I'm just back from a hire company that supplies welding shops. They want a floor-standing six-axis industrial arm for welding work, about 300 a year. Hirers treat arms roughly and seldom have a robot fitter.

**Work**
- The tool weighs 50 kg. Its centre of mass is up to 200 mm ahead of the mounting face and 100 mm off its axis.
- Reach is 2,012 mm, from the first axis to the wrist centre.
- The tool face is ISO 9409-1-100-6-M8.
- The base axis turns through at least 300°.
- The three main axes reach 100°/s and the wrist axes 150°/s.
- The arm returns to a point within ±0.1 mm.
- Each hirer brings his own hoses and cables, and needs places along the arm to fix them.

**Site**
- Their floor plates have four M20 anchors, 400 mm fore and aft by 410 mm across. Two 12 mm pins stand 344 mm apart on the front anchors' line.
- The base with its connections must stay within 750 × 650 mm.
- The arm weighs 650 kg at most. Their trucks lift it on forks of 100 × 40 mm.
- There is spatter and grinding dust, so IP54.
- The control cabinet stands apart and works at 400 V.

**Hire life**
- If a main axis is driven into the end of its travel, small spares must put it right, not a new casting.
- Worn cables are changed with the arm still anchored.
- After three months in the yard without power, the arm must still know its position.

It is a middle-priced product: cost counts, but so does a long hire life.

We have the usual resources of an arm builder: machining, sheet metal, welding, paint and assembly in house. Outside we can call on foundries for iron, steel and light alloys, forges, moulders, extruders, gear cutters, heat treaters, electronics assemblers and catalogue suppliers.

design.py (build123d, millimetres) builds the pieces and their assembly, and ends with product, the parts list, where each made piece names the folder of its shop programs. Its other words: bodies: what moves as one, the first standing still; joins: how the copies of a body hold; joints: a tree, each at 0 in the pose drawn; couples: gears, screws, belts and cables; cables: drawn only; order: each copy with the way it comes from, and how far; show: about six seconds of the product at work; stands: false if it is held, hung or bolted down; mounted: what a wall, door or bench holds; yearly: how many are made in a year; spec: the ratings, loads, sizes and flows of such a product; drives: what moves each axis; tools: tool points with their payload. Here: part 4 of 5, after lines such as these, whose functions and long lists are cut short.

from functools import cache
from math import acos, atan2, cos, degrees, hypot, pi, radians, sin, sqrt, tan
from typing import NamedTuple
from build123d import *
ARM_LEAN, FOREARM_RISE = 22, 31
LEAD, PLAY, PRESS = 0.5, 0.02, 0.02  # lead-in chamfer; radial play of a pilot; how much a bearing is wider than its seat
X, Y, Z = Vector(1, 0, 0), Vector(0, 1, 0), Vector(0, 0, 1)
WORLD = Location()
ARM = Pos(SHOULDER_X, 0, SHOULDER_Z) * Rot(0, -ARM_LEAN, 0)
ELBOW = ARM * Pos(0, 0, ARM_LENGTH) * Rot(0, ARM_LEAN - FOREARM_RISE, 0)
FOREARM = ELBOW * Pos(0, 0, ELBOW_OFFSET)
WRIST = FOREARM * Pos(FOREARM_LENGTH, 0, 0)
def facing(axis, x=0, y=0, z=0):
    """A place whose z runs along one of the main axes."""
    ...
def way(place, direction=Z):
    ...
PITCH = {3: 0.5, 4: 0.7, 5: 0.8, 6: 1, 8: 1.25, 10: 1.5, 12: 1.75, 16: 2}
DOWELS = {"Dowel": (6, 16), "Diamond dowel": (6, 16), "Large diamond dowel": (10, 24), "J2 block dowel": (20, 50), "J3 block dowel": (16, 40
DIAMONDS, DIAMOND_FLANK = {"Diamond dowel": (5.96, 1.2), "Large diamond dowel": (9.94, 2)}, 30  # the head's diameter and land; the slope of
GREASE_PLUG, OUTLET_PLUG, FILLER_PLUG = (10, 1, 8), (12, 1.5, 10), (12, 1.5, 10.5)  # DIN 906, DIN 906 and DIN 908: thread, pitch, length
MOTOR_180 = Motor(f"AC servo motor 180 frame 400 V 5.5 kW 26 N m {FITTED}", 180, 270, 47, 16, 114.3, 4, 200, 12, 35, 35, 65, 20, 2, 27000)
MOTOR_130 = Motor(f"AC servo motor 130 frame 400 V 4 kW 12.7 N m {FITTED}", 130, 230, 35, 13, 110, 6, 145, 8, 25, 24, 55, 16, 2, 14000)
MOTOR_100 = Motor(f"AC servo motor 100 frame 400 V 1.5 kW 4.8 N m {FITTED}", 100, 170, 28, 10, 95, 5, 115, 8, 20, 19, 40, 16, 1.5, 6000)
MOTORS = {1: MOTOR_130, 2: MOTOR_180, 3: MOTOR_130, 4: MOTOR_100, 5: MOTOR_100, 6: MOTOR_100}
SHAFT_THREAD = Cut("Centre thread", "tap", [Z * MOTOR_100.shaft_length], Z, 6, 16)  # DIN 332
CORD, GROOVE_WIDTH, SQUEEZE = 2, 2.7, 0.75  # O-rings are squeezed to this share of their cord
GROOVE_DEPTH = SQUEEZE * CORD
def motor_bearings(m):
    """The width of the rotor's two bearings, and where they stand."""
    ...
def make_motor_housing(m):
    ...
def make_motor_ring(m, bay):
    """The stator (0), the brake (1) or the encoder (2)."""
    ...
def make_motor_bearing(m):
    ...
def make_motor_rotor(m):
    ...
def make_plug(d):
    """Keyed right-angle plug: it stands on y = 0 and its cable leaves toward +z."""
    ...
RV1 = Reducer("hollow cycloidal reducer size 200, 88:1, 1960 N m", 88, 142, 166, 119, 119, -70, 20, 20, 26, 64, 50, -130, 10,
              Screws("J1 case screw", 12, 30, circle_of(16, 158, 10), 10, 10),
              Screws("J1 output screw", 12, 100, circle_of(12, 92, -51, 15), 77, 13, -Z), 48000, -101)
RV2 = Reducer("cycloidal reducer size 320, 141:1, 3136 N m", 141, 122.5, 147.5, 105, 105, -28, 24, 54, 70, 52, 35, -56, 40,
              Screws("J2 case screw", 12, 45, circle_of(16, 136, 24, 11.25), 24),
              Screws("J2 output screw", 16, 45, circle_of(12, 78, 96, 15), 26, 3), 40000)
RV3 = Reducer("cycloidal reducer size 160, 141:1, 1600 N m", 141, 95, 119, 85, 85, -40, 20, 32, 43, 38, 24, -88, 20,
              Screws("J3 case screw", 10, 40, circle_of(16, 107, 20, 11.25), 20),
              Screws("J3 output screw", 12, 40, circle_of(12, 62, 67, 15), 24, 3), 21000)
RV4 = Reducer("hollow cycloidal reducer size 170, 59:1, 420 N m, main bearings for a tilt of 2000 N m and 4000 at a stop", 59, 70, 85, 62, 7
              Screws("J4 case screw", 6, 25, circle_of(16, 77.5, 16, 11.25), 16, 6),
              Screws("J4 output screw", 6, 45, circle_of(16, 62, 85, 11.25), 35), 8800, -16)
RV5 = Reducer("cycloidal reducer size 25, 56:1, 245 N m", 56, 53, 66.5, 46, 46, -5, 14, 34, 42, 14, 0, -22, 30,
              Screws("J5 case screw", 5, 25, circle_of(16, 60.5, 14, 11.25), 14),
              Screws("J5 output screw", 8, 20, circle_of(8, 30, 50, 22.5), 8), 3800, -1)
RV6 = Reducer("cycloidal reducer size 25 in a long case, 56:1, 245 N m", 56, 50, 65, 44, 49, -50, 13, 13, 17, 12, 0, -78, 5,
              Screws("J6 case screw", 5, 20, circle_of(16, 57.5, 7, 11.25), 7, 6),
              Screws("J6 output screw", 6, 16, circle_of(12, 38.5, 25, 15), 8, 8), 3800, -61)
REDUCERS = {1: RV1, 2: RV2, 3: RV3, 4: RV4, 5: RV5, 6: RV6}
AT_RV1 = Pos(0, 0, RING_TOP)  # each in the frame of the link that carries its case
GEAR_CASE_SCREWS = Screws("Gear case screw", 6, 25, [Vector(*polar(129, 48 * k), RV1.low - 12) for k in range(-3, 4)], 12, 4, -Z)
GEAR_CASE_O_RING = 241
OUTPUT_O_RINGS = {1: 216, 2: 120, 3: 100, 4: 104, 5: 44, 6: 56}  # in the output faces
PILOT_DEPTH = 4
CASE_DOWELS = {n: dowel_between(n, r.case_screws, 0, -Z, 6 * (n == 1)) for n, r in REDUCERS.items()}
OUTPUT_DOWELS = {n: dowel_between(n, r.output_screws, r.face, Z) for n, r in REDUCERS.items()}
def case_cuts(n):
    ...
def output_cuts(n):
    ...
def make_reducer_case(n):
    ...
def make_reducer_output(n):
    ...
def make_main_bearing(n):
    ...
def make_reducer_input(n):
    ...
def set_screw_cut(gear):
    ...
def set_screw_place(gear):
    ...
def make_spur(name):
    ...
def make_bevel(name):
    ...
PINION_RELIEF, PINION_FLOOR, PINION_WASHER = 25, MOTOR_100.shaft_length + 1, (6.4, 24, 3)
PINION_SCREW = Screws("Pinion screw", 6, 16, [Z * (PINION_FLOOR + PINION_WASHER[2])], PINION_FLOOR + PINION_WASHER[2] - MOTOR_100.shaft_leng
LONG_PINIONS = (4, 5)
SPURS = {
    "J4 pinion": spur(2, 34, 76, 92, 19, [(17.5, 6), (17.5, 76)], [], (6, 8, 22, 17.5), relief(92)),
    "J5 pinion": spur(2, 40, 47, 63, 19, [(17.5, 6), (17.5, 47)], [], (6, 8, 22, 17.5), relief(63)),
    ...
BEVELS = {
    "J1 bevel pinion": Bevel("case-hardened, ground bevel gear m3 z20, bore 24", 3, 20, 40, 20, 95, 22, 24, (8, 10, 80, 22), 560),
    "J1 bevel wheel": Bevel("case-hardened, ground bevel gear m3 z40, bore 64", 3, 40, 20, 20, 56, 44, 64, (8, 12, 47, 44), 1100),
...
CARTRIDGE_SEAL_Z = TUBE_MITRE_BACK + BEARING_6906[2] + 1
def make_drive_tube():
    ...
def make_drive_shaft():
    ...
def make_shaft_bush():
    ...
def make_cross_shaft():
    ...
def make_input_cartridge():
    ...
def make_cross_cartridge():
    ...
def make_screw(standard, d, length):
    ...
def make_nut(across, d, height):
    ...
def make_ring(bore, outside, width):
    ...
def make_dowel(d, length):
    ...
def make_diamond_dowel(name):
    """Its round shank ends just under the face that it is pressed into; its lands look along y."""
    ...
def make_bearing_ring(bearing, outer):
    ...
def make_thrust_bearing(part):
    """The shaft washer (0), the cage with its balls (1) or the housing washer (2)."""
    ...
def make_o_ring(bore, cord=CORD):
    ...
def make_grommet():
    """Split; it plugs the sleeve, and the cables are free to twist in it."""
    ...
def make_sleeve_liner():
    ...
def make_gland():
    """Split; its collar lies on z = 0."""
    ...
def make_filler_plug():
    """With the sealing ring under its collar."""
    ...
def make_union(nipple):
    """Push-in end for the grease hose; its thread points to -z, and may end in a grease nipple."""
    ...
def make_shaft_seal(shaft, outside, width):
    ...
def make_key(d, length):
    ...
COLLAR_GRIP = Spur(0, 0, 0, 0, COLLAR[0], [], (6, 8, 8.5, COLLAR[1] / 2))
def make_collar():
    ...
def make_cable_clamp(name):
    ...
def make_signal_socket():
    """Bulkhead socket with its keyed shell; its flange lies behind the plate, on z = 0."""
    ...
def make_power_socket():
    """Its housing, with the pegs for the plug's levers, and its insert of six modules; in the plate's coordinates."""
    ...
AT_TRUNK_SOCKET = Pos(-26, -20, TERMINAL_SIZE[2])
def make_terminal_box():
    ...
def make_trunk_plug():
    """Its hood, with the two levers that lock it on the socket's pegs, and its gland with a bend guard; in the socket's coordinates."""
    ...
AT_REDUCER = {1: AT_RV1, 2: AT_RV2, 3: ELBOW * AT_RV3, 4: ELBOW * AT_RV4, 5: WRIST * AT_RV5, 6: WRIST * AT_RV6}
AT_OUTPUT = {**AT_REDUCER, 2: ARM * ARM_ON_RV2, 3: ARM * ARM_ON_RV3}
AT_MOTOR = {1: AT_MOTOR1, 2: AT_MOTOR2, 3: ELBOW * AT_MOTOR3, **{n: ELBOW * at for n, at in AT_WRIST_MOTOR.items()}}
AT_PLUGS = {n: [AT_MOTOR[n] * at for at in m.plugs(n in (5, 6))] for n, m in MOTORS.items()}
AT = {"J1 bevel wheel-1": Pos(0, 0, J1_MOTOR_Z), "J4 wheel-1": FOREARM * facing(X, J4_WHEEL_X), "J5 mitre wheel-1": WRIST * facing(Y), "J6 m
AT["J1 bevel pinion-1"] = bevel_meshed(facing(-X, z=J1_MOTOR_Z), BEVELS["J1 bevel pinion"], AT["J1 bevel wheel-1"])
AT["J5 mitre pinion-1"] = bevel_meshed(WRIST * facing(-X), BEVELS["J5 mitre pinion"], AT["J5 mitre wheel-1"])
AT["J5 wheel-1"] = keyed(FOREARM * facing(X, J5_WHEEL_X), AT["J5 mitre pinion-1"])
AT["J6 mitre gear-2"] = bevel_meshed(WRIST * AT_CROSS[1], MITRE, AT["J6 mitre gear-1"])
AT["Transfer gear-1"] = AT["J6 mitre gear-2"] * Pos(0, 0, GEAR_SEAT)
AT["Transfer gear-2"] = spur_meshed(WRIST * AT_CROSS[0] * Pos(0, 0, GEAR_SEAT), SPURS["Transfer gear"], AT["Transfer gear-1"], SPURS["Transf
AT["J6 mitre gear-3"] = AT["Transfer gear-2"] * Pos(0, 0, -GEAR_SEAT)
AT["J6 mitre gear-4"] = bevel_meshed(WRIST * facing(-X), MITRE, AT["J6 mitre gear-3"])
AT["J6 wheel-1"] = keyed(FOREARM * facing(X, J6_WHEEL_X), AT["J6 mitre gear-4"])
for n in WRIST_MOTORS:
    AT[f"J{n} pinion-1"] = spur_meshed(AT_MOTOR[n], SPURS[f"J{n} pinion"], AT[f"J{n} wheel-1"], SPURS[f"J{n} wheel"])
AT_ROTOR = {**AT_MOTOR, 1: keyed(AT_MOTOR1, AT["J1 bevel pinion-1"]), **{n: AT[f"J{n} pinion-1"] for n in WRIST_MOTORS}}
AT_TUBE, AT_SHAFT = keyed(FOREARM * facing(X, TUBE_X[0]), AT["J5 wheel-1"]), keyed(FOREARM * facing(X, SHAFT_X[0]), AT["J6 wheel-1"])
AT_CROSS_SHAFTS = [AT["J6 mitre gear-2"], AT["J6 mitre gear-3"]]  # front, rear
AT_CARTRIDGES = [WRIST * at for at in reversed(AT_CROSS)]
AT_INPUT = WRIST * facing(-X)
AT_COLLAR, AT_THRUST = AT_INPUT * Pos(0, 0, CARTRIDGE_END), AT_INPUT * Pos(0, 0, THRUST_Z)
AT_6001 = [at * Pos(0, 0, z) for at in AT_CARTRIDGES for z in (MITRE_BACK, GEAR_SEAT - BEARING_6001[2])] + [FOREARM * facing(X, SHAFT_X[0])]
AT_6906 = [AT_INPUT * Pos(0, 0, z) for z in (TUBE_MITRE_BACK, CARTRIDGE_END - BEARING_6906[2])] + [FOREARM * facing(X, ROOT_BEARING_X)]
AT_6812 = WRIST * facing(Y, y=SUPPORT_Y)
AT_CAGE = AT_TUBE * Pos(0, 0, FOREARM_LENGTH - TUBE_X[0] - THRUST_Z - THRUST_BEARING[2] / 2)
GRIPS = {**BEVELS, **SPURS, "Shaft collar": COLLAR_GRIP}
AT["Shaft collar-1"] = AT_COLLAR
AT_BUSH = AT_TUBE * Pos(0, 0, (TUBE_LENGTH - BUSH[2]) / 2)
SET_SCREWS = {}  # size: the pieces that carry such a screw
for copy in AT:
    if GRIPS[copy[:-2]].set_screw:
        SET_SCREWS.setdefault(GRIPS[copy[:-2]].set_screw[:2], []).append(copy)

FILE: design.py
SCREW_SETS = {s.name: s for s in [
    RING_SCREWS, STOP_SCREW, PLATE_SCREWS, FLOOR_SCREWS.moved(AT_FLOOR), MASTER_SCREWS, BOARD_SCREWS.moved(AT_BOARD), EARTH_SCREW.moved(AT_PLATE), GEAR_CASE_SCREWS.moved(AT_RV1),
    POWER_SCREWS.moved(AT_PLATE), HATCH_SCREWS.moved(AT_HATCH), BRACKET_SCREWS, *map(clamp_screws, CLAMPS), INPUT_SCREWS.moved(WRIST * AT_CARTRIDGE_SEAT),
    *(r.case_screws.moved(AT_REDUCER[n]) for n, r in REDUCERS.items()), *(r.output_screws.moved(AT_OUTPUT[n]) for n, r in REDUCERS.items()),
    *(m.screws.moved(AT_MOTOR[n])._replace(name=f"J{n} motor screw") for n, m in MOTORS.items()),
    *(stop.screws.moved(ARM * stop.place) for stop in STOPS.values()),
    *(guard.screws.moved(guard.place) for guard in LOOP_GUARDS.values()),
    TERMINAL_SCREWS.moved(ELBOW * AT_TERMINALS), ELBOW_EARTH.moved(ELBOW), WRIST_SCREWS.moved(FOREARM), CHEEK_SCREWS.moved(WRIST), COVER_SCREWS.moved(WRIST * AT_COVER)]}
AT_POINTERS = [AT_POINTER1, ELBOW * AT_POINTER4, WRIST * AT_POINTER6]
AT_LIDS, AT_ARM_EARTHS = [ARM * r.place for r in RECESSES], [ARM * r.earth for r in RECESSES]
AT_BUFFERS = {n: [ARM * stop.place * at for at in stop.buffers] for n, stop in STOPS.items()}
AT_PINIONS = [AT[f"J{n} pinion-1"] for n in LONG_PINIONS]
SCREW_SETS.update({f"{r.name} screw": r.screws.moved(at)._replace(name=f"{r.name} screw") for r, at in zip(RECESSES, AT_LIDS)})
SHARED_SCREWS = {s.name: (s, places) for s, places in [(POINTER_SCREWS, AT_POINTERS), (CROSS_SCREWS, AT_CARTRIDGES), (END_SCREW, AT_CROSS_SHAFTS), (PINION_SCREW, AT_PINIONS), (ARM_EARTH, AT_ARM_EARTHS)]}
GREASE_PORTS = [(J1_GREASE, WORLD), (J2_GREASE, WORLD), (J3_GREASE, ELBOW), *((cut, ARM) for cut in ARM_GREASE),
                *((cut, WRIST) for cut in (WRIST_GREASE, J5_OUTLET, J6_GREASE, *OVAL_GREASE)), (J6_OUTLET, AT_REDUCER[6])]
PINNED = {"wrist": (WRIST_DOWEL.moved(FOREARM), "Wrist body-1"), "cheek": (CHEEK_DOWEL.moved(WRIST), "Tilt housing-1"), "ring": (RING_DOWEL, "Base-1"),  # each dowel, and what it is pressed into
          **{f"J{n} block": (stop.dowel.moved(ARM * stop.place), "Upper arm-1") for n, stop in STOPS.items()},
          **{f"J{n} case": (CASE_DOWELS[n].moved(AT_REDUCER[n]), f"J{n} reducer case-1") for n in REDUCERS},
          **{f"J{n} output": (OUTPUT_DOWELS[n].moved(AT_OUTPUT[n]), f"J{n} reducer output-1") for n in REDUCERS}}

AT_UNION, AT_NIPPLE = facing(-Z, *(CASE_INLET.points[0] - Z)), AT_PLATE * facing(-Z, *NIPPLE_AT)


def screws(name):
    s, frames = SHARED_SCREWS.get(name) or (SCREW_SETS[name], [WORLD])
    return [frame * at * make_screw(s.standard, s.d, s.length) for frame in frames for at in s.places]


def set_screws(d, length):
    return [AT[copy] * set_screw_place(GRIPS[copy[:-2]]) * make_screw("ISO4026", d, length) for copy in SET_SCREWS[d, length]]


def grease_plugs():
    d, _, length = GREASE_PLUG  # each seats in its thread by its taper, which is drawn straight
    return [frame * Plane(p - cut.axis * min(1.5, cut.depth - length - 0.5), z_dir=cut.axis).location * make_screw("ISO4026", d, length) for cut, frame in GREASE_PORTS for p in cut.points]


def dowels(name):
    return [dowel.place * (make_diamond_dowel(name) if name in DIAMONDS else make_dowel(dowel.diameters[0], DOWELS[name][1])) for dowel, _ in PINNED.values() if dowel.name == name]


def main_bearings(n):
    return [AT_REDUCER[n] * Pos(0, 0, z) * make_main_bearing(n) for z in REDUCERS[n].races[1]]


def axes_of(m):
    return [n for n in MOTORS if MOTORS[n] is m]


def motor_o_rings(m):
    return [AT_MOTOR[n] * Pos(0, 0, SQUEEZE * m.cord / 2) * make_o_ring(m.o_ring, m.cord) for n in axes_of(m)]


def output_o_ring(n):
    return AT_OUTPUT[n] * Pos(0, 0, REDUCERS[n].face - GROOVE_DEPTH / 2) * make_o_ring(OUTPUT_O_RINGS[n])


SQUEEZED = Pos(0, 0, GROOVE_DEPTH / 2)

if __name__ == "__main__":
    assembly = Compound(children=[
        WORLD * make_base(),  # Base-1
        WORLD * make_mounting_ring(),  # Mounting ring-1
        WORLD * make_gear_case(),  # Gear case-1
        WORLD * make_mastering_block(),  # Mastering block-1
        AT_PLATE * make_connector_plate(),  # Connector plate-1
        AT_PLATE * Pos(0, 0, -FOAM) * make_plate_gasket(),  # Plate gasket-1
        AT_FLOOR * make_bottom_cover(),  # Bottom cover-1
        WORLD * make_harness_bracket(),  # Harness bracket-1
        AT_BOARD * make_battery_board(),  # Battery board-1
        AT_HATCH * make_battery_cover(),  # Battery cover-1
        AT_HATCH * Pos(0, 0, -GASKET_FITTED) * make_battery_gasket(),  # Battery gasket-1
        AT_STOP * make_stop_pin(),  # Stop pin-1
        WORLD * make_turret(),  # Turret-1
        WORLD * make_cable_sleeve(),  # Cable sleeve-1
        ARM * make_upper_arm(),  # Upper arm-1
        AT_LIDS[0] * make_arm_cover(HUB),  # Shoulder cover-1
        AT_LIDS[1] * make_arm_cover(TOP),  # Elbow cover-1
        ARM * STOPS[2].place * make_stop_block(2),  # J2 stop block-1
        ARM * STOPS[3].place * make_stop_block(3),  # J3 stop block-1
        *[at * make_buffer_core(2) for at in AT_BUFFERS[2]],  # J2 buffer core
        *[at * make_buffer_core(3) for at in AT_BUFFERS[3]],  # J3 buffer core
        ELBOW * make_elbow_housing(),  # Elbow housing-1
        FOREARM * make_forearm(),  # Forearm-1
        WRIST * make_wrist_body(),  # Wrist body-1
        WRIST * facing(-Y, y=HEAD_Y) * make_seal_ring(),  # Seal ring-1
        WRIST * make_tilt_housing(),  # Tilt housing-1
        WRIST * make_cheek(),  # Cheek-1
        WRIST * AT_COVER * make_oval_cover(),  # Oval cover-1
        WRIST * facing(-Y, y=OVAL_Y) * make_cover_gasket(),  # Cover gasket-1
        AT_REDUCER[6] * make_tool_flange(),  # Tool flange-1
        *[at * make_zero_pointer() for at in AT_POINTERS],  # Zero pointer
        WORLD * make_loop_guard("Shoulder guard"),  # Shoulder guard-1
        ELBOW * make_loop_guard("Elbow guard"),  # Elbow guard-1
        AT_TUBE * make_drive_tube(),  # Drive tube-1
        AT_SHAFT * make_drive_shaft(),  # Drive shaft-1
        *[at * Pos(0, 0, CROSS_START) * make_cross_shaft() for at in AT_CROSS_SHAFTS],  # Cross shaft
        AT_INPUT * make_input_cartridge(),  # Input cartridge-1
        *[at * make_cross_cartridge() for at in AT_CARTRIDGES],  # Cross cartridge
        AT["J4 pinion-1"] * make_spur("J4 pinion"),  # J4 pinion-1
        AT["J5 pinion-1"] * make_spur("J5 pinion"),  # J5 pinion-1
        AT["J6 pinion-1"] * make_spur("J6 pinion"),  # J6 pinion-1
        AT["J4 wheel-1"] * make_spur("J4 wheel"),  # J4 wheel-1
        AT["J5 wheel-1"] * make_spur("J5 wheel"),  # J5 wheel-1
        AT["J6 wheel-1"] * make_spur("J6 wheel"),  # J6 wheel-1
        *[AT[f"Transfer gear-{k}"] * make_spur("Transfer gear") for k in (1, 2)],  # Transfer gear
        AT["J1 bevel pinion-1"] * make_bevel("J1 bevel pinion"),  # J1 bevel pinion-1
        AT["J1 bevel wheel-1"] * make_bevel("J1 bevel wheel"),  # J1 bevel wheel-1
        AT["J5 mitre pinion-1"] * make_bevel("J5 mitre pinion"),  # J5 mitre pinion-1
        AT["J5 mitre wheel-1"] * make_bevel("J5 mitre wheel"),  # J5 mitre wheel-1
        *[AT[f"J6 mitre gear-{k}"] * make_bevel("J6 mitre gear") for k in (1, 2, 3, 4)],  # J6 mitre gear
        AT["J1 bevel pinion-1"] * make_shim("J1 pinion shim"),  # J1 pinion shim-1
        AT["J1 bevel wheel-1"] * make_shim("J1 wheel shim"),  # J1 wheel shim-1
        AT["J5 mitre wheel-1"] * make_shim("J5 wheel shim"),  # J5 wheel shim-1
        *[AT[f"J6 mitre gear-{k}"] * make_shim("J6 gear shim") for k in (1, 4)],  # J6 gear shim
        *[AT_MOTOR[n] * make_motor_housing(MOTOR_180) for n in axes_of(MOTOR_180)],  # Motor 180 housing
        *[AT_MOTOR[n] * make_motor_ring(MOTOR_180, 0) for n in axes_of(MOTOR_180)],  # Motor 180 stator
        *[AT_MOTOR[n] * make_motor_ring(MOTOR_180, 1) for n in axes_of(MOTOR_180)],  # Motor 180 brake
        *[AT_MOTOR[n] * make_motor_ring(MOTOR_180, 2) for n in axes_of(MOTOR_180)],  # Motor 180 encoder
        *[AT_ROTOR[n] * make_motor_rotor(MOTOR_180) for n in axes_of(MOTOR_180)],  # Motor 180 rotor
        *[AT_MOTOR[n] * Pos(0, 0, z) * make_motor_bearing(MOTOR_180) for n in axes_of(MOTOR_180) for z in motor_bearings(MOTOR_180)[1]],  # Motor 180 bearing
        *[at * make_plug(MOTOR_180.plug) for n in axes_of(MOTOR_180) for at in AT_PLUGS[n]],  # Motor 180 plug
        *motor_o_rings(MOTOR_180),  # Motor 180 O-ring
        *[AT_MOTOR[n] * make_motor_housing(MOTOR_130) for n in axes_of(MOTOR_130)],  # Motor 130 housing
        *[AT_MOTOR[n] * make_motor_ring(MOTOR_130, 0) for n in axes_of(MOTOR_130)],  # Motor 130 stator
        *[AT_MOTOR[n] * make_motor_ring(MOTOR_130, 1) for n in axes_of(MOTOR_130)],  # Motor 130 brake
        *[AT_MOTOR[n] * make_motor_ring(MOTOR_130, 2) for n in axes_of(MOTOR_130)],  # Motor 130 encoder
        *[AT_ROTOR[n] * make_motor_rotor(MOTOR_130) for n in axes_of(MOTOR_130)],  # Motor 130 rotor
        *[AT_MOTOR[n] * Pos(0, 0, z) * make_motor_bearing(MOTOR_130) for n in axes_of(MOTOR_130) for z in motor_bearings(MOTOR_130)[1]],  # Motor 130 bearing
        *[at * make_plug(MOTOR_130.plug) for n in axes_of(MOTOR_130) for at in AT_PLUGS[n]],  # Motor 130 plug
        *motor_o_rings(MOTOR_130),  # Motor 130 O-ring
        *[AT_MOTOR[n] * make_motor_housing(MOTOR_100) for n in axes_of(MOTOR_100)],  # Motor 100 housing
        *[AT_MOTOR[n] * make_motor_ring(MOTOR_100, 0) for n in axes_of(MOTOR_100)],  # Motor 100 stator
        *[AT_MOTOR[n] * make_motor_ring(MOTOR_100, 1) for n in axes_of(MOTOR_100)],  # Motor 100 brake
        *[AT_MOTOR[n] * make_motor_ring(MOTOR_100, 2) for n in axes_of(MOTOR_100)],  # Motor 100 encoder
        *[AT_ROTOR[n] * make_motor_rotor(MOTOR_100) for n in axes_of(MOTOR_100)],  # Motor 100 rotor
        *[AT_MOTOR[n] * Pos(0, 0, z) * make_motor_bearing(MOTOR_100) for n in axes_of(MOTOR_100) for z in motor_bearings(MOTOR_100)[1]],  # Motor 100 bearing
        *[at * make_plug(MOTOR_100.plug) for n in axes_of(MOTOR_100) for at in AT_PLUGS[n]],  # Motor 100 plug
        *motor_o_rings(MOTOR_100),  # Motor 100 O-ring
        AT_REDUCER[1] * make_reducer_case(1),  # J1 reducer case-1
        AT_OUTPUT[1] * make_reducer_output(1),  # J1 reducer output-1
        AT_REDUCER[1] * make_reducer_input(1),  # J1 reducer input-1
        *main_bearings(1),  # J1 main bearing
        AT_RV1 * Pos(0, 0, RV1.low) * SQUEEZED * make_o_ring(GEAR_CASE_O_RING),  # J1 O-ring-1
        output_o_ring(1),  # J1 output O-ring-1
        AT_REDUCER[2] * make_reducer_case(2),  # J2 reducer case-1
        AT_OUTPUT[2] * make_reducer_output(2),  # J2 reducer output-1
        AT_REDUCER[2] * make_reducer_input(2),  # J2 reducer input-1
        *main_bearings(2),  # J2 main bearing
        AT_REDUCER[2] * SQUEEZED * make_o_ring(RV2.o_ring),  # J2 O-ring-1
        output_o_ring(2),  # J2 output O-ring-1
        AT_REDUCER[3] * make_reducer_case(3),  # J3 reducer case-1
        AT_OUTPUT[3] * make_reducer_output(3),  # J3 reducer output-1
        AT_REDUCER[3] * make_reducer_input(3),  # J3 reducer input-1
        *main_bearings(3),  # J3 main bearing
        AT_REDUCER[3] * SQUEEZED * make_o_ring(RV3.o_ring),  # J3 O-ring-1
        output_o_ring(3),  # J3 output O-ring-1
        AT_REDUCER[4] * make_reducer_case(4),  # J4 reducer case-1
        AT_OUTPUT[4] * make_reducer_output(4),  # J4 reducer output-1
        AT_REDUCER[4] * make_reducer_input(4),  # J4 reducer input-1
        *main_bearings(4),  # J4 main bearing
        AT_REDUCER[4] * SQUEEZED * make_o_ring(RV4.o_ring),  # J4 O-ring-1
        output_o_ring(4),  # J4 output O-ring-1
        AT_REDUCER[5] * make_reducer_case(5),  # J5 reducer case-1
        AT_OUTPUT[5] * make_reducer_output(5),  # J5 reducer output-1
        AT_REDUCER[5] * make_reducer_input(5),  # J5 reducer input-1
        *main_bearings(5),  # J5 main bearing
        AT_REDUCER[5] * SQUEEZED * make_o_ring(RV5.o_ring),  # J5 O-ring-1
        output_o_ring(5),  # J5 output O-ring-1
        AT_REDUCER[6] * make_reducer_case(6),  # J6 reducer case-1
        AT_OUTPUT[6] * make_reducer_output(6),  # J6 reducer output-1
        AT_REDUCER[6] * make_reducer_input(6),  # J6 reducer input-1
        *main_bearings(6),  # J6 main bearing
        AT_REDUCER[6] * SQUEEZED * make_o_ring(RV6.o_ring),  # J6 O-ring-1
        output_o_ring(6),  # J6 output O-ring-1
        *[at * make_bearing_ring(BEARING_6001, False) for at in AT_6001],  # Bearing 6001 inner
        *[at * make_bearing_ring(BEARING_6001, True) for at in AT_6001],  # Bearing 6001 outer
        *[at * make_bearing_ring(BEARING_6906, False) for at in AT_6906],  # Bearing 6906 inner
        *[at * make_bearing_ring(BEARING_6906, True) for at in AT_6906],  # Bearing 6906 outer
        AT_6812 * make_bearing_ring(BEARING_6812, False),  # Bearing 6812 inner-1
        AT_6812 * make_bearing_ring(BEARING_6812, True),  # Bearing 6812 outer-1
        *[AT_TUBE * Pos(0, 0, z) * make_ring(NEEDLES[0] + PLAY, *NEEDLES[1:]) for z in NEEDLE_PLACES],  # Needle bearing
        AT_TUBE * Pos(0, 0, -THRUST_WASHER[2] - END_FLOAT) * make_ring(*THRUST_WASHER),  # Thrust washer-1
        AT_THRUST * make_thrust_bearing(0),  # Thrust bearing shaft washer-1
        AT_THRUST * make_thrust_bearing(1),  # Thrust bearing cage-1
        AT_THRUST * make_thrust_bearing(2),  # Thrust bearing housing washer-1
        AT_BUSH * make_shaft_bush(),  # Shaft bush-1
        *[AT_BUSH * Pos(0, 0, z) * make_o_ring(*BUSH_O_RING) for z in BUSH_RINGS],  # Bush O-ring
        WRIST * AT_CARTRIDGE_SEAT * SQUEEZED.inverse() * make_o_ring(INPUT_O_RING),  # Cartridge O-ring-1
        AT_COLLAR * make_collar(),  # Shaft collar-1
        facing(-Z, z=CASE_FLOOR) * make_shaft_seal(*SEAL),  # Shaft seal-1
        FOREARM * facing(X, ROOT_X - PILOT_DEPTH + 1) * make_shaft_seal(*TUBE_SEALS["Root seal"]),  # Root seal-1
        AT_INPUT * Pos(0, 0, CARTRIDGE_SEAL_Z) * make_shaft_seal(*TUBE_SEALS["Cartridge seal"]),  # Cartridge seal-1
        WRIST * facing(Y, y=SEAL_FACE_Y - TILT_SEAL[2]) * make_shaft_seal(*TILT_SEAL),  # J5 seal-1
        Pos(0, 0, SLEEVE_LOW) * make_sleeve_liner(),  # Sleeve liner-1
        Pos(0, 0, SLEEVE_TOP) * make_grommet(),  # Sleeve grommet-1
        AT_UNION * make_union(False),  # Grease union-1
        AT_NIPPLE * make_union(True),  # Grease nipple-1
        AT_PLATE * Pos(*NIPPLE_AT, PLATE_THICK) * make_nut(16, UNION[0], 5),  # Nipple nut-1
        *[facing(X, PLATE_X, y, z) * make_ring(*SPACER) for y, z in PLATE_POINTS],  # Plate spacer
        AT_TUBE * Pos(0, 0, TUBE_KEYS[0][0]) * make_key(30, TUBE_KEYS[0][1]),  # Tube key long-1
        AT_TUBE * Pos(0, 0, TUBE_KEYS[1][0]) * make_key(30, TUBE_KEYS[1][1]),  # Tube key short-1
        AT_SHAFT * Pos(0, 0, SHAFT_KEYS[0][0]) * make_key(12, SHAFT_KEYS[0][1]),  # Shaft key long-1
        AT_SHAFT * Pos(0, 0, SHAFT_KEYS[1][0]) * make_key(12, SHAFT_KEYS[1][1]),  # Shaft key short-1
        *[at * Pos(0, 0, CROSS_START + z) * make_key(12, length) for at in AT_CROSS_SHAFTS for z, length in CROSS_KEYS],  # Shaft key short
        *[at * Pos(END_SCREW.points[0] - Z * END_WASHER[2]) * make_ring(*END_WASHER) for at in AT_CROSS_SHAFTS],  # End washer
        *[at * Pos(0, 0, PINION_FLOOR) * make_ring(*PINION_WASHER) for at in AT_PINIONS],  # Pinion washer
        *dowels("Dowel"),  # Dowel
        *dowels("Diamond dowel"),  # Diamond dowel
        *dowels("Large diamond dowel"),  # Large diamond dowel
        *dowels("J2 block dowel"),  # J2 block dowel
        *dowels("J3 block dowel"),  # J3 block dowel
        *[at * make_buffer(2) for at in AT_BUFFERS[2]],  # J2 buffer
        *[at * make_buffer(3) for at in AT_BUFFERS[3]],  # J3 buffer
        AT_CLAMP1 * make_cable_clamp("Cable clamp"),  # Cable clamp-1
        AT_CLAMPS["Lead clamp"] * make_cable_clamp("Lead clamp"),  # Lead clamp-1
        AT_CLAMPS["Power clamp"] * make_cable_clamp("Power clamp"),  # Power clamp-1
        AT_CLAMPS["Signal clamp"] * make_cable_clamp("Signal clamp"),  # Signal clamp-1
        *[ARM * r.gland * make_gland() for r in RECESSES],  # Arm gland
        *[at * Pos(0, 0, -6) * make_nut(70, GLAND[0], 6) for at in AT_LIDS],  # Gland nut
        ELBOW * AT_TERMINALS * make_terminal_box(),  # Terminal box-1
        ELBOW * AT_TERMINALS * AT_TRUNK_SOCKET * make_trunk_plug(),  # Trunk plug-1
        AT_PLATE * make_power_socket(),  # Power socket-1
        AT_PLATE * Pos(*SIGNAL_AT) * make_signal_socket(),  # Signal socket-1
        AT_PLATE * Pos(*SIGNAL_AT, PLATE_THICK) * make_nut(30, SIGNAL_D, 5),  # Signal socket nut-1
        *[AT_HATCH * facing(-Z, u, v, PLATE_THICK) * make_ring(3, *STANDOFF) for u, v in BOARD_HOLES],  # Standoff
        AT_PLATE * Pos(*EARTH_AT, PLATE_THICK) * make_ring(*EARTH_WASHER),  # Earth washer-1
        ELBOW * ELBOW_EARTH.places[0] * Pos(0, 0, -EARTH_WASHER[2]) * make_ring(*EARTH_WASHER),  # Earth washer-2
        *[at * make_ring(*EARTH_WASHER) for at in AT_ARM_EARTHS],  # Earth washer
        AT_PLATE * Pos(*EARTH_AT, PLATE_THICK + EARTH_WASHER[2]) * make_nut(10, 6, 5.2),  # Earth nut-1
        *grease_plugs(),  # Grease plug
        *[ARM * facing(-X, *(cut.points[0] + X)) * make_screw("ISO4026", OUTLET_PLUG[0], OUTLET_PLUG[2]) for cut in ARM_OUTLETS],  # Outlet plug
        *[ELBOW * facing(-Y, *p) * make_filler_plug() for p in FILLERS.points],  # Filler plug
        *set_screws(4, 5),  # Set screw M4x5
        *set_screws(5, 8),  # Set screw M5x8
        *set_screws(6, 6),  # Set screw M6x6
        *set_screws(6, 8),  # Set screw M6x8
        *set_screws(6, 10),  # Set screw M6x10
        *set_screws(8, 10),  # Set screw M8x10
        *set_screws(8, 12),  # Set screw M8x12
        *screws("Ring screw"),  # Ring screw
        *screws("Stop pin screw"),  # Stop pin screw
        *screws("Plate screw"),  # Plate screw
        *screws("Bottom cover screw"),  # Bottom cover screw
        *screws("Mastering screw"),  # Mastering screw
        *screws("Board screw"),  # Board screw
        *screws("Earth screw"),  # Earth screw
        *screws("Gear case screw"),  # Gear case screw
        *screws("J1 case screw"),  # J1 case screw
        *screws("J1 output screw"),  # J1 output screw
        *screws("J1 motor screw"),  # J1 motor screw
        *screws("J2 case screw"),  # J2 case screw
        *screws("J2 output screw"),  # J2 output screw
        *screws("J2 motor screw"),  # J2 motor screw
        *screws("J3 case screw"),  # J3 case screw
        *screws("J3 output screw"),  # J3 output screw
        *screws("J3 motor screw"),  # J3 motor screw
        *screws("J4 case screw"),  # J4 case screw
        *screws("J4 output screw"),  # J4 output screw
        *screws("J4 motor screw"),  # J4 motor screw
        *screws("J5 case screw"),  # J5 case screw
        *screws("J5 output screw"),  # J5 output screw
        *screws("J5 motor screw"),  # J5 motor screw
        *screws("J6 case screw"),  # J6 case screw
        *screws("J6 output screw"),  # J6 output screw
        *screws("J6 motor screw"),  # J6 motor screw
        *screws("Terminal box screw"),  # Terminal box screw
        *screws("Elbow earth screw"),  # Elbow earth screw
        *screws("Wrist screw"),  # Wrist screw
        *screws("Cheek screw"),  # Cheek screw
        *screws("Cover screw"),  # Cover screw
        *screws("Pointer screw"),  # Pointer screw
        *screws("Cable clamp screw"),  # Cable clamp screw
        *screws("Lead clamp screw"),  # Lead clamp screw
        *screws("Power clamp screw"),  # Power clamp screw
        *screws("Signal clamp screw"),  # Signal clamp screw
        *screws("J2 block screw"),  # J2 block screw
        *screws("J3 block screw"),  # J3 block screw
        *screws("Cartridge screw"),  # Cartridge screw
        *screws("Gear end screw"),  # Gear end screw
        *screws("Pinion screw"),  # Pinion screw
        *screws("Input cartridge screw"),  # Input cartridge screw
        *screws("Socket screw"),  # Socket screw
        *screws("Battery cover screw"),  # Battery cover screw
        *screws("Bracket screw"),  # Bracket screw
        *screws("Shoulder cover screw"),  # Shoulder cover screw
        *screws("Elbow cover screw"),  # Elbow cover screw
        *screws("Arm earth screw"),  # Arm earth screw
        *screws("Shoulder guard screw"),  # Shoulder guard screw
        *screws("Elbow guard screw"),  # Elbow guard screw
    ])

# ---------------------------------------------------------------- the product
ORANGE, ORANGE_PLASTIC, MOTOR_GREY = "#ff4a1c paint", "#ff4a1c plastic", "#55575a paint"


def made(folder, material, finish):
    return {"folder": folder, "material": material, "finish": finish}


def bought(name, material="steel", finish="steel", grams=None, cuts=(), threads=()):
    tapped = [t for cut in cuts if cut.kind == "tap" for t in cut.threads] + list(threads)
    return {"bought": name, "material": material, "finish": finish, **({"grams": round(grams)} if grams else {}), **({"threads": tapped} if tapped else {})}


def thread(male, d, pitch, low, high):
    return {"male": male, "d": d, "pitch": pitch, "from": (0, 0, low), "to": (0, 0, high)}


PIECES = {
    "Base": made("base", "ductile iron", ORANGE), "Mounting ring": made("mounting_ring", "structural steel S355", ORANGE),
    "Gear case": made("gear_case", "aluminium A356", "aluminium"), "Mastering block": made("mastering_block", "steel C45", ORANGE),
    "Connector plate": made("connector_plate", "mild steel S235", "zinc steel"), "Battery board": made("battery_board", "FR4", "green plastic"),
    "Bottom cover": made("bottom_cover", "mild steel S235", "zinc steel"), "Harness bracket": made("harness_bracket", "mild steel S235", "zinc steel"), "Plate gasket": made("plate_gasket", "foam", "black rubber"),
    "Turret": made("turret", "ductile iron", ORANGE), "Cable sleeve": made("cable_sleeve", "steel C45", "blackened steel"),
    "Upper arm": made("upper_arm", "ductile iron", ORANGE), **{f"J{n} stop block": made(f"j{n}_stop_block", "steel C45", ORANGE) for n in STOPS},
    **{f"J{n} buffer core": {**made(f"j{n}_buffer_core", "aluminium 1050-H14", ORANGE), "threads": [thread(True, STUD[0], PITCH[STUD[0]], -STUD_RELIEF[1], -STUD[1])]} for n in STOPS},
    "Elbow housing": made("elbow_housing", "ductile iron", ORANGE), "Forearm": made("forearm", "aluminium A356", ORANGE),
    "Wrist body": made("wrist_body", "aluminium A356", ORANGE), "Tilt housing": made("tilt_housing", "aluminium A356", ORANGE),
    "Cheek": made("cheek", "aluminium 6061-T6", ORANGE), "Oval cover": made("oval_cover", "aluminium 6061-T6", ORANGE),
    "Cover gasket": made("cover_gasket", "rubber NBR", "black rubber"), "Tool flange": made("tool_flange", "steel C45", "blackened steel"),
    "Zero pointer": made("zero_pointer", "mild steel S235", ORANGE),
    **{name: made(name.lower().replace(" ", "_"), "alloy steel 42CrMo4", "steel") for name in ("Drive tube", "Cross shaft")}, "Drive shaft": made("drive_shaft", "hardened shaft steel", "steel"),
    **{name: made(name.lower().replace(" ", "_"), "steel C45", "steel") for name in ("Input cartridge", "Cross cartridge", "Seal ring")},
    **{name: made(name.lower().replace(" ", "_"), "case-hardening steel 16MnCr5", "steel") for name in SPURS}, "Shaft bush": made("shaft_bush", "acetal (POM)", "white plastic"),
    "Stop pin": made("stop_pin", "alloy steel 42CrMo4", "blackened steel"), "Battery cover": made("battery_cover", "mild steel S235", "zinc steel"), "Battery gasket": made("battery_gasket", "rubber NBR", "black rubber"),
    **{r.name: made(r.name.lower().replace(" ", "_"), "mild steel S235", ORANGE) for r in RECESSES},
    **{name: made(name.lower().replace(" ", "_"), "structural steel S355", ORANGE) for name in LOOP_GUARDS},
    **{name: bought(g.name, grams=g.grams, cuts=[set_screw_cut(g)]) for name, g in BEVELS.items()},
    **{name: bought(f"shim with key notch, bore {BEVELS[gear].bore}, {thick} thick in steps of 0.05") for name, (gear, thick) in SHIMS.items()},
    **{f"Bearing 6001 {ring}": {"bought": "BEARING 6001"} for ring in ("inner", "outer")},
    **{f"Bearing 6906 {ring}": bought("ball bearing 6906-2RS C3 30 x 47 x 9", grams=g) for ring, g in (("inner", 16), ("outer", 32))},
    **{f"Bearing 6812 {ring}": bought("ball bearing 6812-2RS 60 x 78 x 10", grams=g) for ring, g in (("inner", 36), ("outer", 68))},
    "Needle bearing": bought("sealed drawn cup needle bearing HK1216-2RS 12 x 18 x 16", grams=12), "Thrust washer": bought("thrust washer 12 x 24 x 1.5", "phosphor bronze", "bronze"),
    **{f"Thrust bearing {part}": bought("thrust ball bearing 51101 12 x 26 x 9", grams=7) for part in THRUST_PARTS},
    "Sleeve grommet": bought("split grommet for five cables, bore 40", "rubber EPDM", "black rubber"),
    "Sleeve liner": bought("bell mouth bush for bore 40", "PA6", "black plastic"),
    "Arm gland": bought("split cable gland M63 x 1.5 IP54 with bend guard, for cables of 17, 10 and 5", "PC", "black plastic", threads=[thread(True, GLAND[0], 1.5, 0, -GLAND_SHANK)]),
    "Gland nut": bought("split lock nut M63 x 1.5", "PC", "black plastic", threads=[thread(False, GLAND[0], 1.5, 0, 6)]),
    "Grease union": bought("push-in union M10 for hose 8", "brass C360", "brass", threads=[thread(True, UNION[0], PITCH[UNION[0]], 0, -10)]),
    "Grease nipple": bought("bulkhead grease nipple M10 with ball check, for hose 8", finish="zinc steel", threads=[thread(True, UNION[0], PITCH[UNION[0]], 0, -10)]),
    "Nipple nut": {"bought": f"ISO4035 M{UNION[0]}"}, "Plate spacer": bought("spacer ring 6.2 x 10 x 2", finish="zinc steel"),
    "Shaft collar": bought("stepped shaft collar 30 x 45 x 16", cuts=[set_screw_cut(COLLAR_GRIP)]),
    **{name: bought("rotary shaft seal {} x {} x {}".format(*size), "rubber FKM", "black rubber") for name, size in {"Shaft seal": SEAL, "J5 seal": TILT_SEAL, **TUBE_SEALS}.items()},
    "Bush O-ring": {"bought": "ORING {}x{}".format(*BUSH_O_RING)}, "Cartridge O-ring": {"bought": f"ORING {INPUT_O_RING}x{CORD}"},

    "Tube key long": bought("parallel key DIN 6885 8 x 5 x 20"), "Tube key short": bought("parallel key DIN 6885 8 x 5 x 16"),
    "Shaft key long": bought("parallel key DIN 6885 4 x 4 x 20"), "Shaft key short": bought("parallel key DIN 6885 4 x 4 x 12"),
    "End washer": bought("washer DIN 9021 5.3 x 15 x 1.2"), "Pinion washer": bought("hardened shaft end washer {} x {} x {}".format(*PINION_WASHER)),
    **{name: bought(f"hardened dowel pin ISO 8734 {d} m6 x {length}") if "block" in name else {"bought": f"ISO2338 {d}x{length}"} for name, (d, length) in DOWELS.items() if name not in DIAMONDS},
    **{name: bought("hardened diamond locating pin {} x {}, press shank, head {} with lands of {}".format(*DOWELS[name], *head)) for name, head in DIAMONDS.items()},
    **{f"J{n} buffer": bought("polyurethane bush {} x {} x {}, 95 Shore A".format(stop.core[0], *stop.ring), "TPU", ORANGE_PLASTIC) for n, stop in STOPS.items()},
    **{name: bought("split clamp for cables of " + ", ".join(str(d) for *_, d in clamp.ways), "PP", "black plastic" if name in BASE_CLAMPS else ORANGE_PLASTIC) for name, clamp in CLAMPS.items()},
    **{name: bought("wired terminal box 160 x 100 x 60 IP65 500 V with nine glands and a keyed modular plug size 16 B: 4 poles of 40 A, 20 of 16 A, 36 screened of 10 A and an earth",
                    "aluminium A380", MOTOR_GREY, grams) for name, grams in (("Terminal box", 1250), ("Trunk plug", 400))},
    "Power socket": bought("keyed modular bulkhead socket size 24 B IP65, 500 V, 4 poles of 70 A, 6 of 40 A, 18 of 16 A and an earth of 70 A", "aluminium A380", "zinc steel", 420),
    "Signal socket": bought(f"keyed bulkhead socket M{SIGNAL_D} IP65, 50 V, 19 poles of 3 A", "zinc", "zinc steel", 125, threads=[thread(True, SIGNAL_D, 1.5, 0, 12)]),
    "Signal socket nut": bought(f"lock nut M{SIGNAL_D} x 1.5", finish="zinc steel", threads=[thread(False, SIGNAL_D, 1.5, 0, 5)]),
    "Standoff": {"bought": f"STANDOFF M3x{STANDOFF[1]}"}, "Earth nut": {"bought": "ISO4032 M6"},
    "Earth washer": bought("toothed lock washer DIN 6798 6.4 x 11 x 0.7", finish="zinc steel"),
    **{name: bought("taper plug DIN 906 M{} x {}".format(*size), finish=ORANGE, threads=[thread(True, *size[:2], 0, -size[2])]) for name, size in (("Grease plug", GREASE_PLUG), ("Outlet plug", OUTLET_PLUG))},
    "Filler plug": bought("collar plug DIN 908 M{} x {} with sealing ring".format(*FILLER_PLUG), finish=ORANGE, threads=[thread(True, *FILLER_PLUG[:2], 0, -FILLER_PLUG[2])]),
    **{f"Set screw M{d}x{length}": {"bought": f"ISO4026 M{d}x{length}"} for d, length in SET_SCREWS},
    **{s.name: {"bought": f"{s.standard} M{s.d}x{s.length}", "finish": "blackened steel"} for s in [*SCREW_SETS.values(), *(s for s, _ in SHARED_SCREWS.values())]},
}
for name in ("Ring screw", "J1 case screw", "Wrist screw", "Cover screw", "Pointer screw", "J2 block screw", "J3 block screw", "Mastering screw", "J4 case screw", "J4 output screw",
             "Shoulder cover screw", "Elbow cover screw", "Lead clamp screw"):
    PIECES[name]["finish"] = ORANGE
for m in (MOTOR_180, MOTOR_130, MOTOR_100):
    for part, material, finish, share in (("housing", "aluminium 6063-T6", MOTOR_GREY, 0.24), ("stator", "copper", "copper", 0.38), ("brake", "steel", "blackened steel", 0.11), ("bearing", "steel", "steel", 0.012),
                                          ("encoder", "PC", "green plastic", 0.01), ("rotor", "steel", "steel", 0.23), ("plug", "zinc", MOTOR_GREY, 0.005)):
        PIECES[f"Motor {m.side} {part}"] = bought(m.name, material, finish, share * m.grams, [SHAFT_THREAD] * (m == MOTOR_100 and part == "rotor"))
    PIECES[f"Motor {m.side} O-ring"] = {"bought": f"ORING {m.o_ring}x{m.cord}"}
for n, r in REDUCERS.items():
    shell = "blackened steel" if n == 6 else ORANGE
    PIECES[f"J{n} reducer case"] = bought(r.name, "steel", shell, 0.35 * r.grams, case_cuts(n))
    PIECES[f"J{n} reducer output"] = bought(r.name, "steel", shell, 0.58 * r.grams, output_cuts(n))
    PIECES[f"J{n} reducer input"] = PIECES[f"J{n} main bearing"] = bought(r.name)
    PIECES[f"J{n} O-ring"] = {"bought": f"ORING {GEAR_CASE_O_RING if n == 1 else r.o_ring}x{CORD}"}
for n, bore in OUTPUT_O_RINGS.items():
    PIECES[f"J{n} output O-ring"] = {"bought": f"ORING {bore}x{CORD}"}
for name, cuts in (("Base", BASE_TOP + BASE_JIG + [BASE_JACKS]), ("Mounting ring", RING_CUTS + [RING_EYES]), ("Gear case", CASE_UNDER + CASE_MOTOR), ("Connector plate", PLATE_THREADS), ("Harness bracket", BRACKET_THREADS),
                   ("Turret", TURRET_UNDER + TURRET_TOP + TURRET_FRONT + TURRET_BACK + TURRET_REAR), ("Upper arm", ARM_HUB + ARM_TOP + ARM_HUB_OUTSIDE + ARM_TOP_OUTSIDE + ARM_GREASE + ARM_OUTLETS + [ARM_PAD_THREADS, HUB.threads, TOP.threads]),
                   *((f"J{n} stop block", stop.threads) for n, stop in STOPS.items()),
                   ("Elbow housing", ELBOW_ARM_SIDE + ELBOW_MOTOR_SIDE + ELBOW_NEAR + ELBOW_FRONT + ELBOW_REAR + ELBOW_TOP + [ELBOW_EARTH.tapped]), ("Forearm", FOREARM_TOP),
                   ("Wrist body", BODY_REAR + BODY_FAR + BODY_NEAR + [WRIST_GREASE, INPUT_THREADS]), ("Tilt housing", TILT_NEAR + TILT_FAR + TILT_FRONT + TILT_JIG), ("Oval cover", COVER_CUTS),
                   ("Tool flange", FLANGE_CUTS + FLANGE_JIG), ("Cross shaft", [CROSS_THREAD]), ("Cheek", CHEEK_OUTSIDE), *((name, [set_screw_cut(g)]) for name, g in SPURS.items() if g.set_screw)):
    PIECES[name]["threads"] = [t for cut in cuts if cut.kind == "tap" for t in cut.threads]


def some(name, *numbers):
    return [f"{name}-{k}" for k in numbers]


def set_of(name, which=0):
    """The copies of one set of screws; which: the place, where several use such a set."""
    count = len((SHARED_SCREWS[name][0] if name in SHARED_SCREWS else SCREW_SETS[name]).points)
    return some(name, *range(which * count + 1, (which + 1) * count + 1))


def set_screw_of(gear):
    d, length = GRIPS[gear[:-2]].set_screw[:2]
    return f"Set screw M{d}x{length}-{SET_SCREWS[d, length].index(gear) + 1}"


def locked(*gears):
    return [copy for gear in gears for copy in (gear, set_screw_of(gear))]


def dowel_of(joint):
    name = PINNED[joint][0].name
    return f"{name}-{[key for key, (dowel, _) in PINNED.items() if dowel.name == name].index(joint) + 1}"


def pinion_clamp(n):
    return [f"Pinion {part}-{LONG_PINIONS.index(n) + 1}" for part in ("washer", "screw")] if n in LONG_PINIONS else []


def motor_part(n, part):
    return f"Motor {MOTORS[n].side} {part}-{axes_of(MOTORS[n]).index(n) + 1}"


def stator_side(n):
    k = axes_of(MOTORS[n]).index(n)
    return [motor_part(n, part) for part in ("housing", "stator", "brake", "encoder")] + some(f"Motor {MOTORS[n].side} plug", 2 * k + 1, 2 * k + 2)


def rotor_bearings(n):
    k = axes_of(MOTORS[n]).index(n)
    return some(f"Motor {MOTORS[n].side} bearing", 2 * k + 1, 2 * k + 2)


def mounted_motor(n):
    return stator_side(n) + rotor_bearings(n)[max(n - 4, 0):] + [motor_part(n, "O-ring")] + set_of(f"J{n} motor screw")


def case_side(n):
    return [f"J{n} reducer case-1", f"J{n} O-ring-1", dowel_of(f"J{n} case")] + some(f"J{n} main bearing", 1, 2) + set_of(f"J{n} case screw")


def output_side(n):
    return [f"J{n} reducer output-1", f"J{n} output O-ring-1", dowel_of(f"J{n} output")] + set_of(f"J{n} output screw")


def end_stop(n):
    return [f"J{n} stop block-1", dowel_of(f"J{n} block")] + some(f"J{n} buffer core", 1, 2) + some(f"J{n} buffer", 1, 2) + set_of(f"J{n} block screw")


def cross_shaft(k):
    return ([f"Cross shaft-{k}", f"Transfer gear-{k}", f"End washer-{k}", f"Gear end screw-{k}"] + locked(f"J6 mitre gear-{k + 1}")
            + some("Shaft key short", 2 * k, 2 * k + 1) + some("Bearing 6001 inner", 2 * k - 1, 2 * k))


def cross_cartridge(k):
    return [f"Cross cartridge-{k}"] + some("Bearing 6001 outer", 2 * k - 1, 2 * k) + set_of("Cartridge screw", k - 1)


BODIES = {
    "base": ["Base-1"],
    "turret": ["Turret-1", "Shoulder guard-1", *set_of("Shoulder guard screw"), "Cable sleeve-1", "Sleeve grommet-1", "Sleeve liner-1", "Zero pointer-1", "Cable clamp-1", "Cable clamp screw-1", "Lead clamp-1", *set_of("Lead clamp screw"),
               *some("Grease plug", 1, 2, 3), *set_of("Pointer screw", 0), *output_side(1), *case_side(2), *mounted_motor(2)],
    "upper arm": ["Upper arm-1", *end_stop(2), *end_stop(3), *some("Grease plug", 5, 6, 7, 8), *some("Outlet plug", 1, 2), *output_side(2), *output_side(3),
                  *(copy for r in RECESSES for copy in (f"{r.name}-1", *set_of(f"{r.name} screw"))), *some("Arm gland", 1, 2), *some("Gland nut", 1, 2), *some("Arm earth screw", 1, 2), *some("Earth washer", 3, 4)],
    "elbow": ["Elbow housing-1", "Elbow guard-1", *set_of("Elbow guard screw"), "Terminal box-1", "Trunk plug-1", "Earth washer-2", "Elbow earth screw-1", "Zero pointer-2", "Grease plug-4", "Bearing 6001 outer-5", *some("Filler plug", 1, 2), *set_of("Terminal box screw"), *set_of("Pointer screw", 1),
              *case_side(3), *case_side(4), *(copy for n in (3, 4, 5, 6) for copy in mounted_motor(n))],
    "forearm": ["Forearm-1", "Wrist body-1", "Input cartridge-1", dowel_of("wrist"), "Grease plug-9", "Seal ring-1", "Bearing 6812 inner-1", *some("Bearing 6906 outer", 1, 2, 3), *set_of("Wrist screw"),
                "Root seal-1", "Cartridge seal-1", "Cartridge O-ring-1", *set_of("Input cartridge screw"), *output_side(4), *case_side(5), *cross_cartridge(2)],
    "hand": ["Tilt housing-1", "Cheek-1", "Oval cover-1", "Cover gasket-1", "Zero pointer-3", dowel_of("cheek"), "J5 seal-1", "Bearing 6812 outer-1", *set_of("Cheek screw"), *set_of("Cover screw"),
             *set_of("Pointer screw", 2), *some("Grease plug", 10, 11, 12, 13), *output_side(5), *case_side(6), *cross_cartridge(1)],
    "flange": ["Tool flange-1", "Grease plug-14", *output_side(6)],
    "J1 input": ["J1 reducer input-1", "J1 wheel shim-1", *locked("J1 bevel wheel-1")],
    "J1 rotor": [motor_part(1, "rotor"), "J1 pinion shim-1", *locked("J1 bevel pinion-1")],
    "J2 rotor": [motor_part(2, "rotor"), "J2 reducer input-1"],
    "J3 rotor": [motor_part(3, "rotor"), "J3 reducer input-1"],
    "J4 input": ["J4 reducer input-1", *locked("J4 wheel-1")],
    "J5 input": ["J5 reducer input-1", "J5 wheel shim-1", *locked("J5 mitre wheel-1")],
    "J5 tube": ["Drive tube-1", "Shaft bush-1", *some("Bush O-ring", 1, 2), "Tube key long-1", "Tube key short-1", *some("Needle bearing", 1, 2, 3), *some("Bearing 6906 inner", 1, 2, 3),
                "Thrust bearing housing washer-1", *locked("J5 mitre pinion-1", "J5 wheel-1", "Shaft collar-1")],
    "J6 input": ["J6 reducer input-1", "J6 gear shim-1", *locked("J6 mitre gear-1")],
    "J6 front shaft": cross_shaft(1),
    "J6 rear shaft": cross_shaft(2),  # runs in the wrist body, on the J5 axis; its turn is counted from the hand
    "J6 shaft": ["Drive shaft-1", "Shaft key long-1", "Shaft key short-1", "Bearing 6001 inner-5", "Thrust washer-1", "Thrust bearing shaft washer-1", "J6 gear shim-2", *locked("J6 mitre gear-4", "J6 wheel-1")],
    **{f"J{n} rotor": [motor_part(n, "rotor"), *locked(f"J{n} pinion-1"), *pinion_clamp(n)] for n in WRIST_MOTORS},
    "J5 rotor by J4": rotor_bearings(5)[:1], "J6 rotor by J4": rotor_bearings(6)[:1], "J6 rotor by J5": rotor_bearings(6)[1:], "J6 shaft by J5": ["Thrust bearing cage-1"],
}


def hinge(name, on, moves, place, travel=None):
    return {"name": name, "type": "hinge", "on": on, "moves": moves, "at": tuple(place.position), "axis": tuple(way(place)), **({"range": travel} if travel else {})}


OPENED = FOREARM_RISE - ARM_LEAN  # how far the elbow stands open from square
# J1 has a stop pin 0.4 degrees past its range, J2 and J3 have buffers and dogs 1 degree past theirs; J4 to J6 are limited by the controller alone.
JOINTS = [
    hinge("J1", "base", "turret", AT_REDUCER[1], [-175, 175]),
    hinge("J2", "turret", "upper arm", AT_REDUCER[2], [ARM_LEAN - 90, ARM_LEAN + 130]),
    hinge("J3", "upper arm", "elbow", AT_REDUCER[3], [OPENED - 165, OPENED + 75]),
    hinge("J4", "elbow", "forearm", AT_REDUCER[4], [-360, 360]),
    hinge("J5", "forearm", "hand", AT_REDUCER[5], [-115, 115]),
    hinge("J6", "hand", "flange", AT_REDUCER[6], [-360, 360]),
    *(hinge(name, on, name, place) for name, on, place in (
        ("J1 input", "base", AT_REDUCER[1]), ("J1 rotor", "base", AT_MOTOR[1]), ("J2 rotor", "turret", AT_MOTOR[2]), ("J3 rotor", "elbow", AT_MOTOR[3]),
        ("J4 input", "elbow", AT_REDUCER[4]), ("J4 rotor", "elbow", AT_MOTOR[4]),
        ("J5 input", "forearm", AT_REDUCER[5]), ("J5 tube", "forearm", FOREARM * facing(X, ROOT_BEARING_X)), ("J5 rotor by J4", "elbow", AT_MOTOR[5]), ("J5 rotor", "J5 rotor by J4", AT_MOTOR[5]),
        ("J6 input", "hand", AT_REDUCER[6]), ("J6 front shaft", "hand", AT_6001[0]), ("J6 rear shaft", "hand", AT_6001[2]),
        ("J6 shaft by J5", "forearm", AT_CAGE), ("J6 shaft", "J6 shaft by J5", AT_CAGE),
        ("J6 rotor by J4", "elbow", AT_MOTOR[6]), ("J6 rotor by J5", "J6 rotor by J4", AT_MOTOR[6]), ("J6 rotor", "J6 rotor by J5", AT_MOTOR[6]))),
]


def reduces(n, follows, sign):
    return {"follows": follows, "drive": f"J{n}", "ratio": sign * REDUCERS[n].ratio, "between": [f"J{n} reducer input-1", f"J{n} reducer output-1"], "unit": True}


def gears(follows, drive, gear, mate, sign):
    return {"follows": follows, "drive": drive, "ratio": sign * GRIPS[mate[:-2]].teeth / GRIPS[gear[:-2]].teeth, "between": [gear, mate]}


COUPLES = [
    reduces(1, "J1 input", -1), gears("J1 rotor", "J1 input", "J1 bevel pinion-1", "J1 bevel wheel-1", 1),
    reduces(2, "J2 rotor", 1), reduces(3, "J3 rotor", -1),
    reduces(4, "J4 input", -1), gears("J4 rotor", "J4 input", "J4 pinion-1", "J4 wheel-1", -1),
    reduces(5, "J5 input", 1), gears("J5 tube", "J5 input", "J5 mitre pinion-1", "J5 mitre wheel-1", 1), gears("J5 rotor", "J5 tube", "J5 pinion-1", "J5 wheel-1", -1),
    reduces(6, "J6 input", 1), gears("J6 front shaft", "J6 input", "J6 mitre gear-2", "J6 mitre gear-1", -1), gears("J6 rear shaft", "J6 front shaft", "Transfer gear-2", "Transfer gear-1", -1),
    gears("J6 shaft", "J6 rear shaft", "J6 mitre gear-4", "J6 mitre gear-3", 1), gears("J6 rotor", "J6 shaft", "J6 pinion-1", "J6 wheel-1", -1),
    gears("J5 rotor by J4", "J4", "J5 pinion-1", "J5 wheel-1", -1), gears("J6 rotor by J4", "J4", "J6 pinion-1", "J6 wheel-1", -1),
    gears("J6 shaft by J5", "J5", "J6 mitre gear-4", "J6 mitre gear-3", -1), gears("J6 rotor by J5", "J6 shaft by J5", "J6 pinion-1", "J6 wheel-1", -1),
]


def put(copies, start=None, travel=0):
    copies = [copies] if isinstance(copies, str) else copies
    return {"put": copies, **({"from": tuple(start), "travel": travel} if travel else {})}


def group(name, *steps):
    return {"group": name, "steps": list(steps)}


def screw_in(name, which=0, extra=20):
    s, frames = SHARED_SCREWS.get(name) or (SCREW_SETS[name], [WORLD])
    return put(set_of(name, which), way(frames[which], s.axis), s.length + s.sink + extra)


def screw_in_beside(name, axis, back):
    """Screws that are brought in from the side, beside a tube."""
    s, steps = SCREW_SETS[name], []
    for copy, p in zip(set_of(name), s.points):
        out = p - axis.position
        steps.append({"put": [copy], "path": [tuple(s.axis * back), tuple((out - s.axis * out.dot(s.axis)).normalized() * 60)]})
    return steps


def lock(gear):
    return put(set_screw_of(gear), way(AT[gear], -X), 25)


def pin(joint):
    dowel, _ = PINNED[joint]
    return put(dowel_of(joint), dowel.axis, DOWELS[dowel.name][1] + 10)


def motor_steps(n):
    return [put(stator_side(n) + rotor_bearings(n) + [motor_part(n, "rotor")]), put(motor_part(n, "O-ring"), way(AT_MOTOR[n]), 80)]


def reducer_steps(n):
    return [put([f"J{n} reducer {part}-1" for part in ("case", "output", "input")] + some(f"J{n} main bearing", 1, 2)), put(f"J{n} O-ring-1", -way(AT_REDUCER[n]), 100),
            put(f"J{n} output O-ring-1", way(AT_REDUCER[n]), 20), pin(f"J{n} case"), pin(f"J{n} output")]


def bearing(size, k):
    return [f"Bearing {size} inner-{k}", f"Bearing {size} outer-{k}"]


def cross_unit(k):
    out, across = way(AT_CARTRIDGES[k - 1]), way(AT_CROSS_SHAFTS[k - 1], X)
    return group(f"cross unit {k}", put(f"Cross cartridge-{k}"), put(bearing(6001, 2 * k - 1), -out, 20), put(f"Cross shaft-{k}", out, 70), put(bearing(6001, 2 * k), out, 30),
                 put(some("Shaft key short", 2 * k, 2 * k + 1), across, 10), put(f"J6 mitre gear-{k + 1}", -out, 30), lock(f"J6 mitre gear-{k + 1}"))


def wrist_motor(n):
    clamped = [put(copy, AHEAD, 80) for copy in pinion_clamp(n)]
    return group(f"J{n} motor", *motor_steps(n), put(f"J{n} pinion-1", AHEAD, 50), *clamped, lock(f"J{n} pinion-1"))


def stop_steps(n):
    buffers = [put(f"J{n} {part}-{k}", way(at), 50) for k, at in enumerate(AT_BUFFERS[n], 1) for part in ("buffer core", "buffer")]
    return [pin(f"J{n} block"), put(f"J{n} stop block-1", -Y, 40), screw_in(f"J{n} block screw", extra=50), *buffers]


def arm_cover(k):
    name = RECESSES[k - 1].name
    return [put(f"Earth washer-{k + 2}", Y, 140), screw_in("Arm earth screw", k - 1, 140),
            group(name.lower(), put(f"{name}-1"), put(f"Arm gland-{k}", Y, 20), put(f"Gland nut-{k}", -Y, 20)), put(f"@{name.lower()}", Y, 110), screw_in(f"{name} screw", extra=90)]


AHEAD = way(FOREARM, X)
ORDER = [
    group("J1 reducer", *reducer_steps(1)),
    group("base", put("Base-1"), pin("ring"), put("Mounting ring-1", Z, 30), screw_in("Ring screw"), put("@J1 reducer", Z, 150), screw_in("J1 case screw"), put("Stop pin-1", Z, 170), screw_in("Stop pin screw")),
    group("turret", put("Turret-1"), put("Cable sleeve-1", Z, 270), put("Sleeve grommet-1", Z, 20), put("Grease plug-1", Z, 25), put(some("Grease plug", 2, 3), -Y, 70),
          put(["Cable clamp-1", "Lead clamp-1"], Z, 20), screw_in("Cable clamp screw"), screw_in("Lead clamp screw"), put("Zero pointer-1", -X, 20), screw_in("Pointer screw", 0)),
    # J1 is built upside down: the turret lies in a cradle, and the base is lowered onto it by its fork ways. It is turned over once the bottom cover is on.
    put("@turret"), put("@base", -Z, 220), screw_in("J1 output screw", extra=100), put("J1 wheel shim-1", -Z, 140), put("J1 bevel wheel-1", -Z, 140), lock("J1 bevel wheel-1"),
    group("gear case", put("Gear case-1"), put("Shaft seal-1", Z, 100), put("Grease union-1", -Z, 25)), put("@gear case", -Z, 180), screw_in("Gear case screw", extra=130), put("Sleeve liner-1", -Z, 80),
    group("J1 motor", *motor_steps(1), put("J1 pinion shim-1", X, 70), put("J1 bevel pinion-1", X, 70), lock("J1 bevel pinion-1")), put("@J1 motor", -X, 330), screw_in("J1 motor screw", extra=250),
    put("Bottom cover-1", -Z, 20), screw_in("Bottom cover screw"),
    put("Mastering block-1", -Y, 160), screw_in("Mastering screw"),
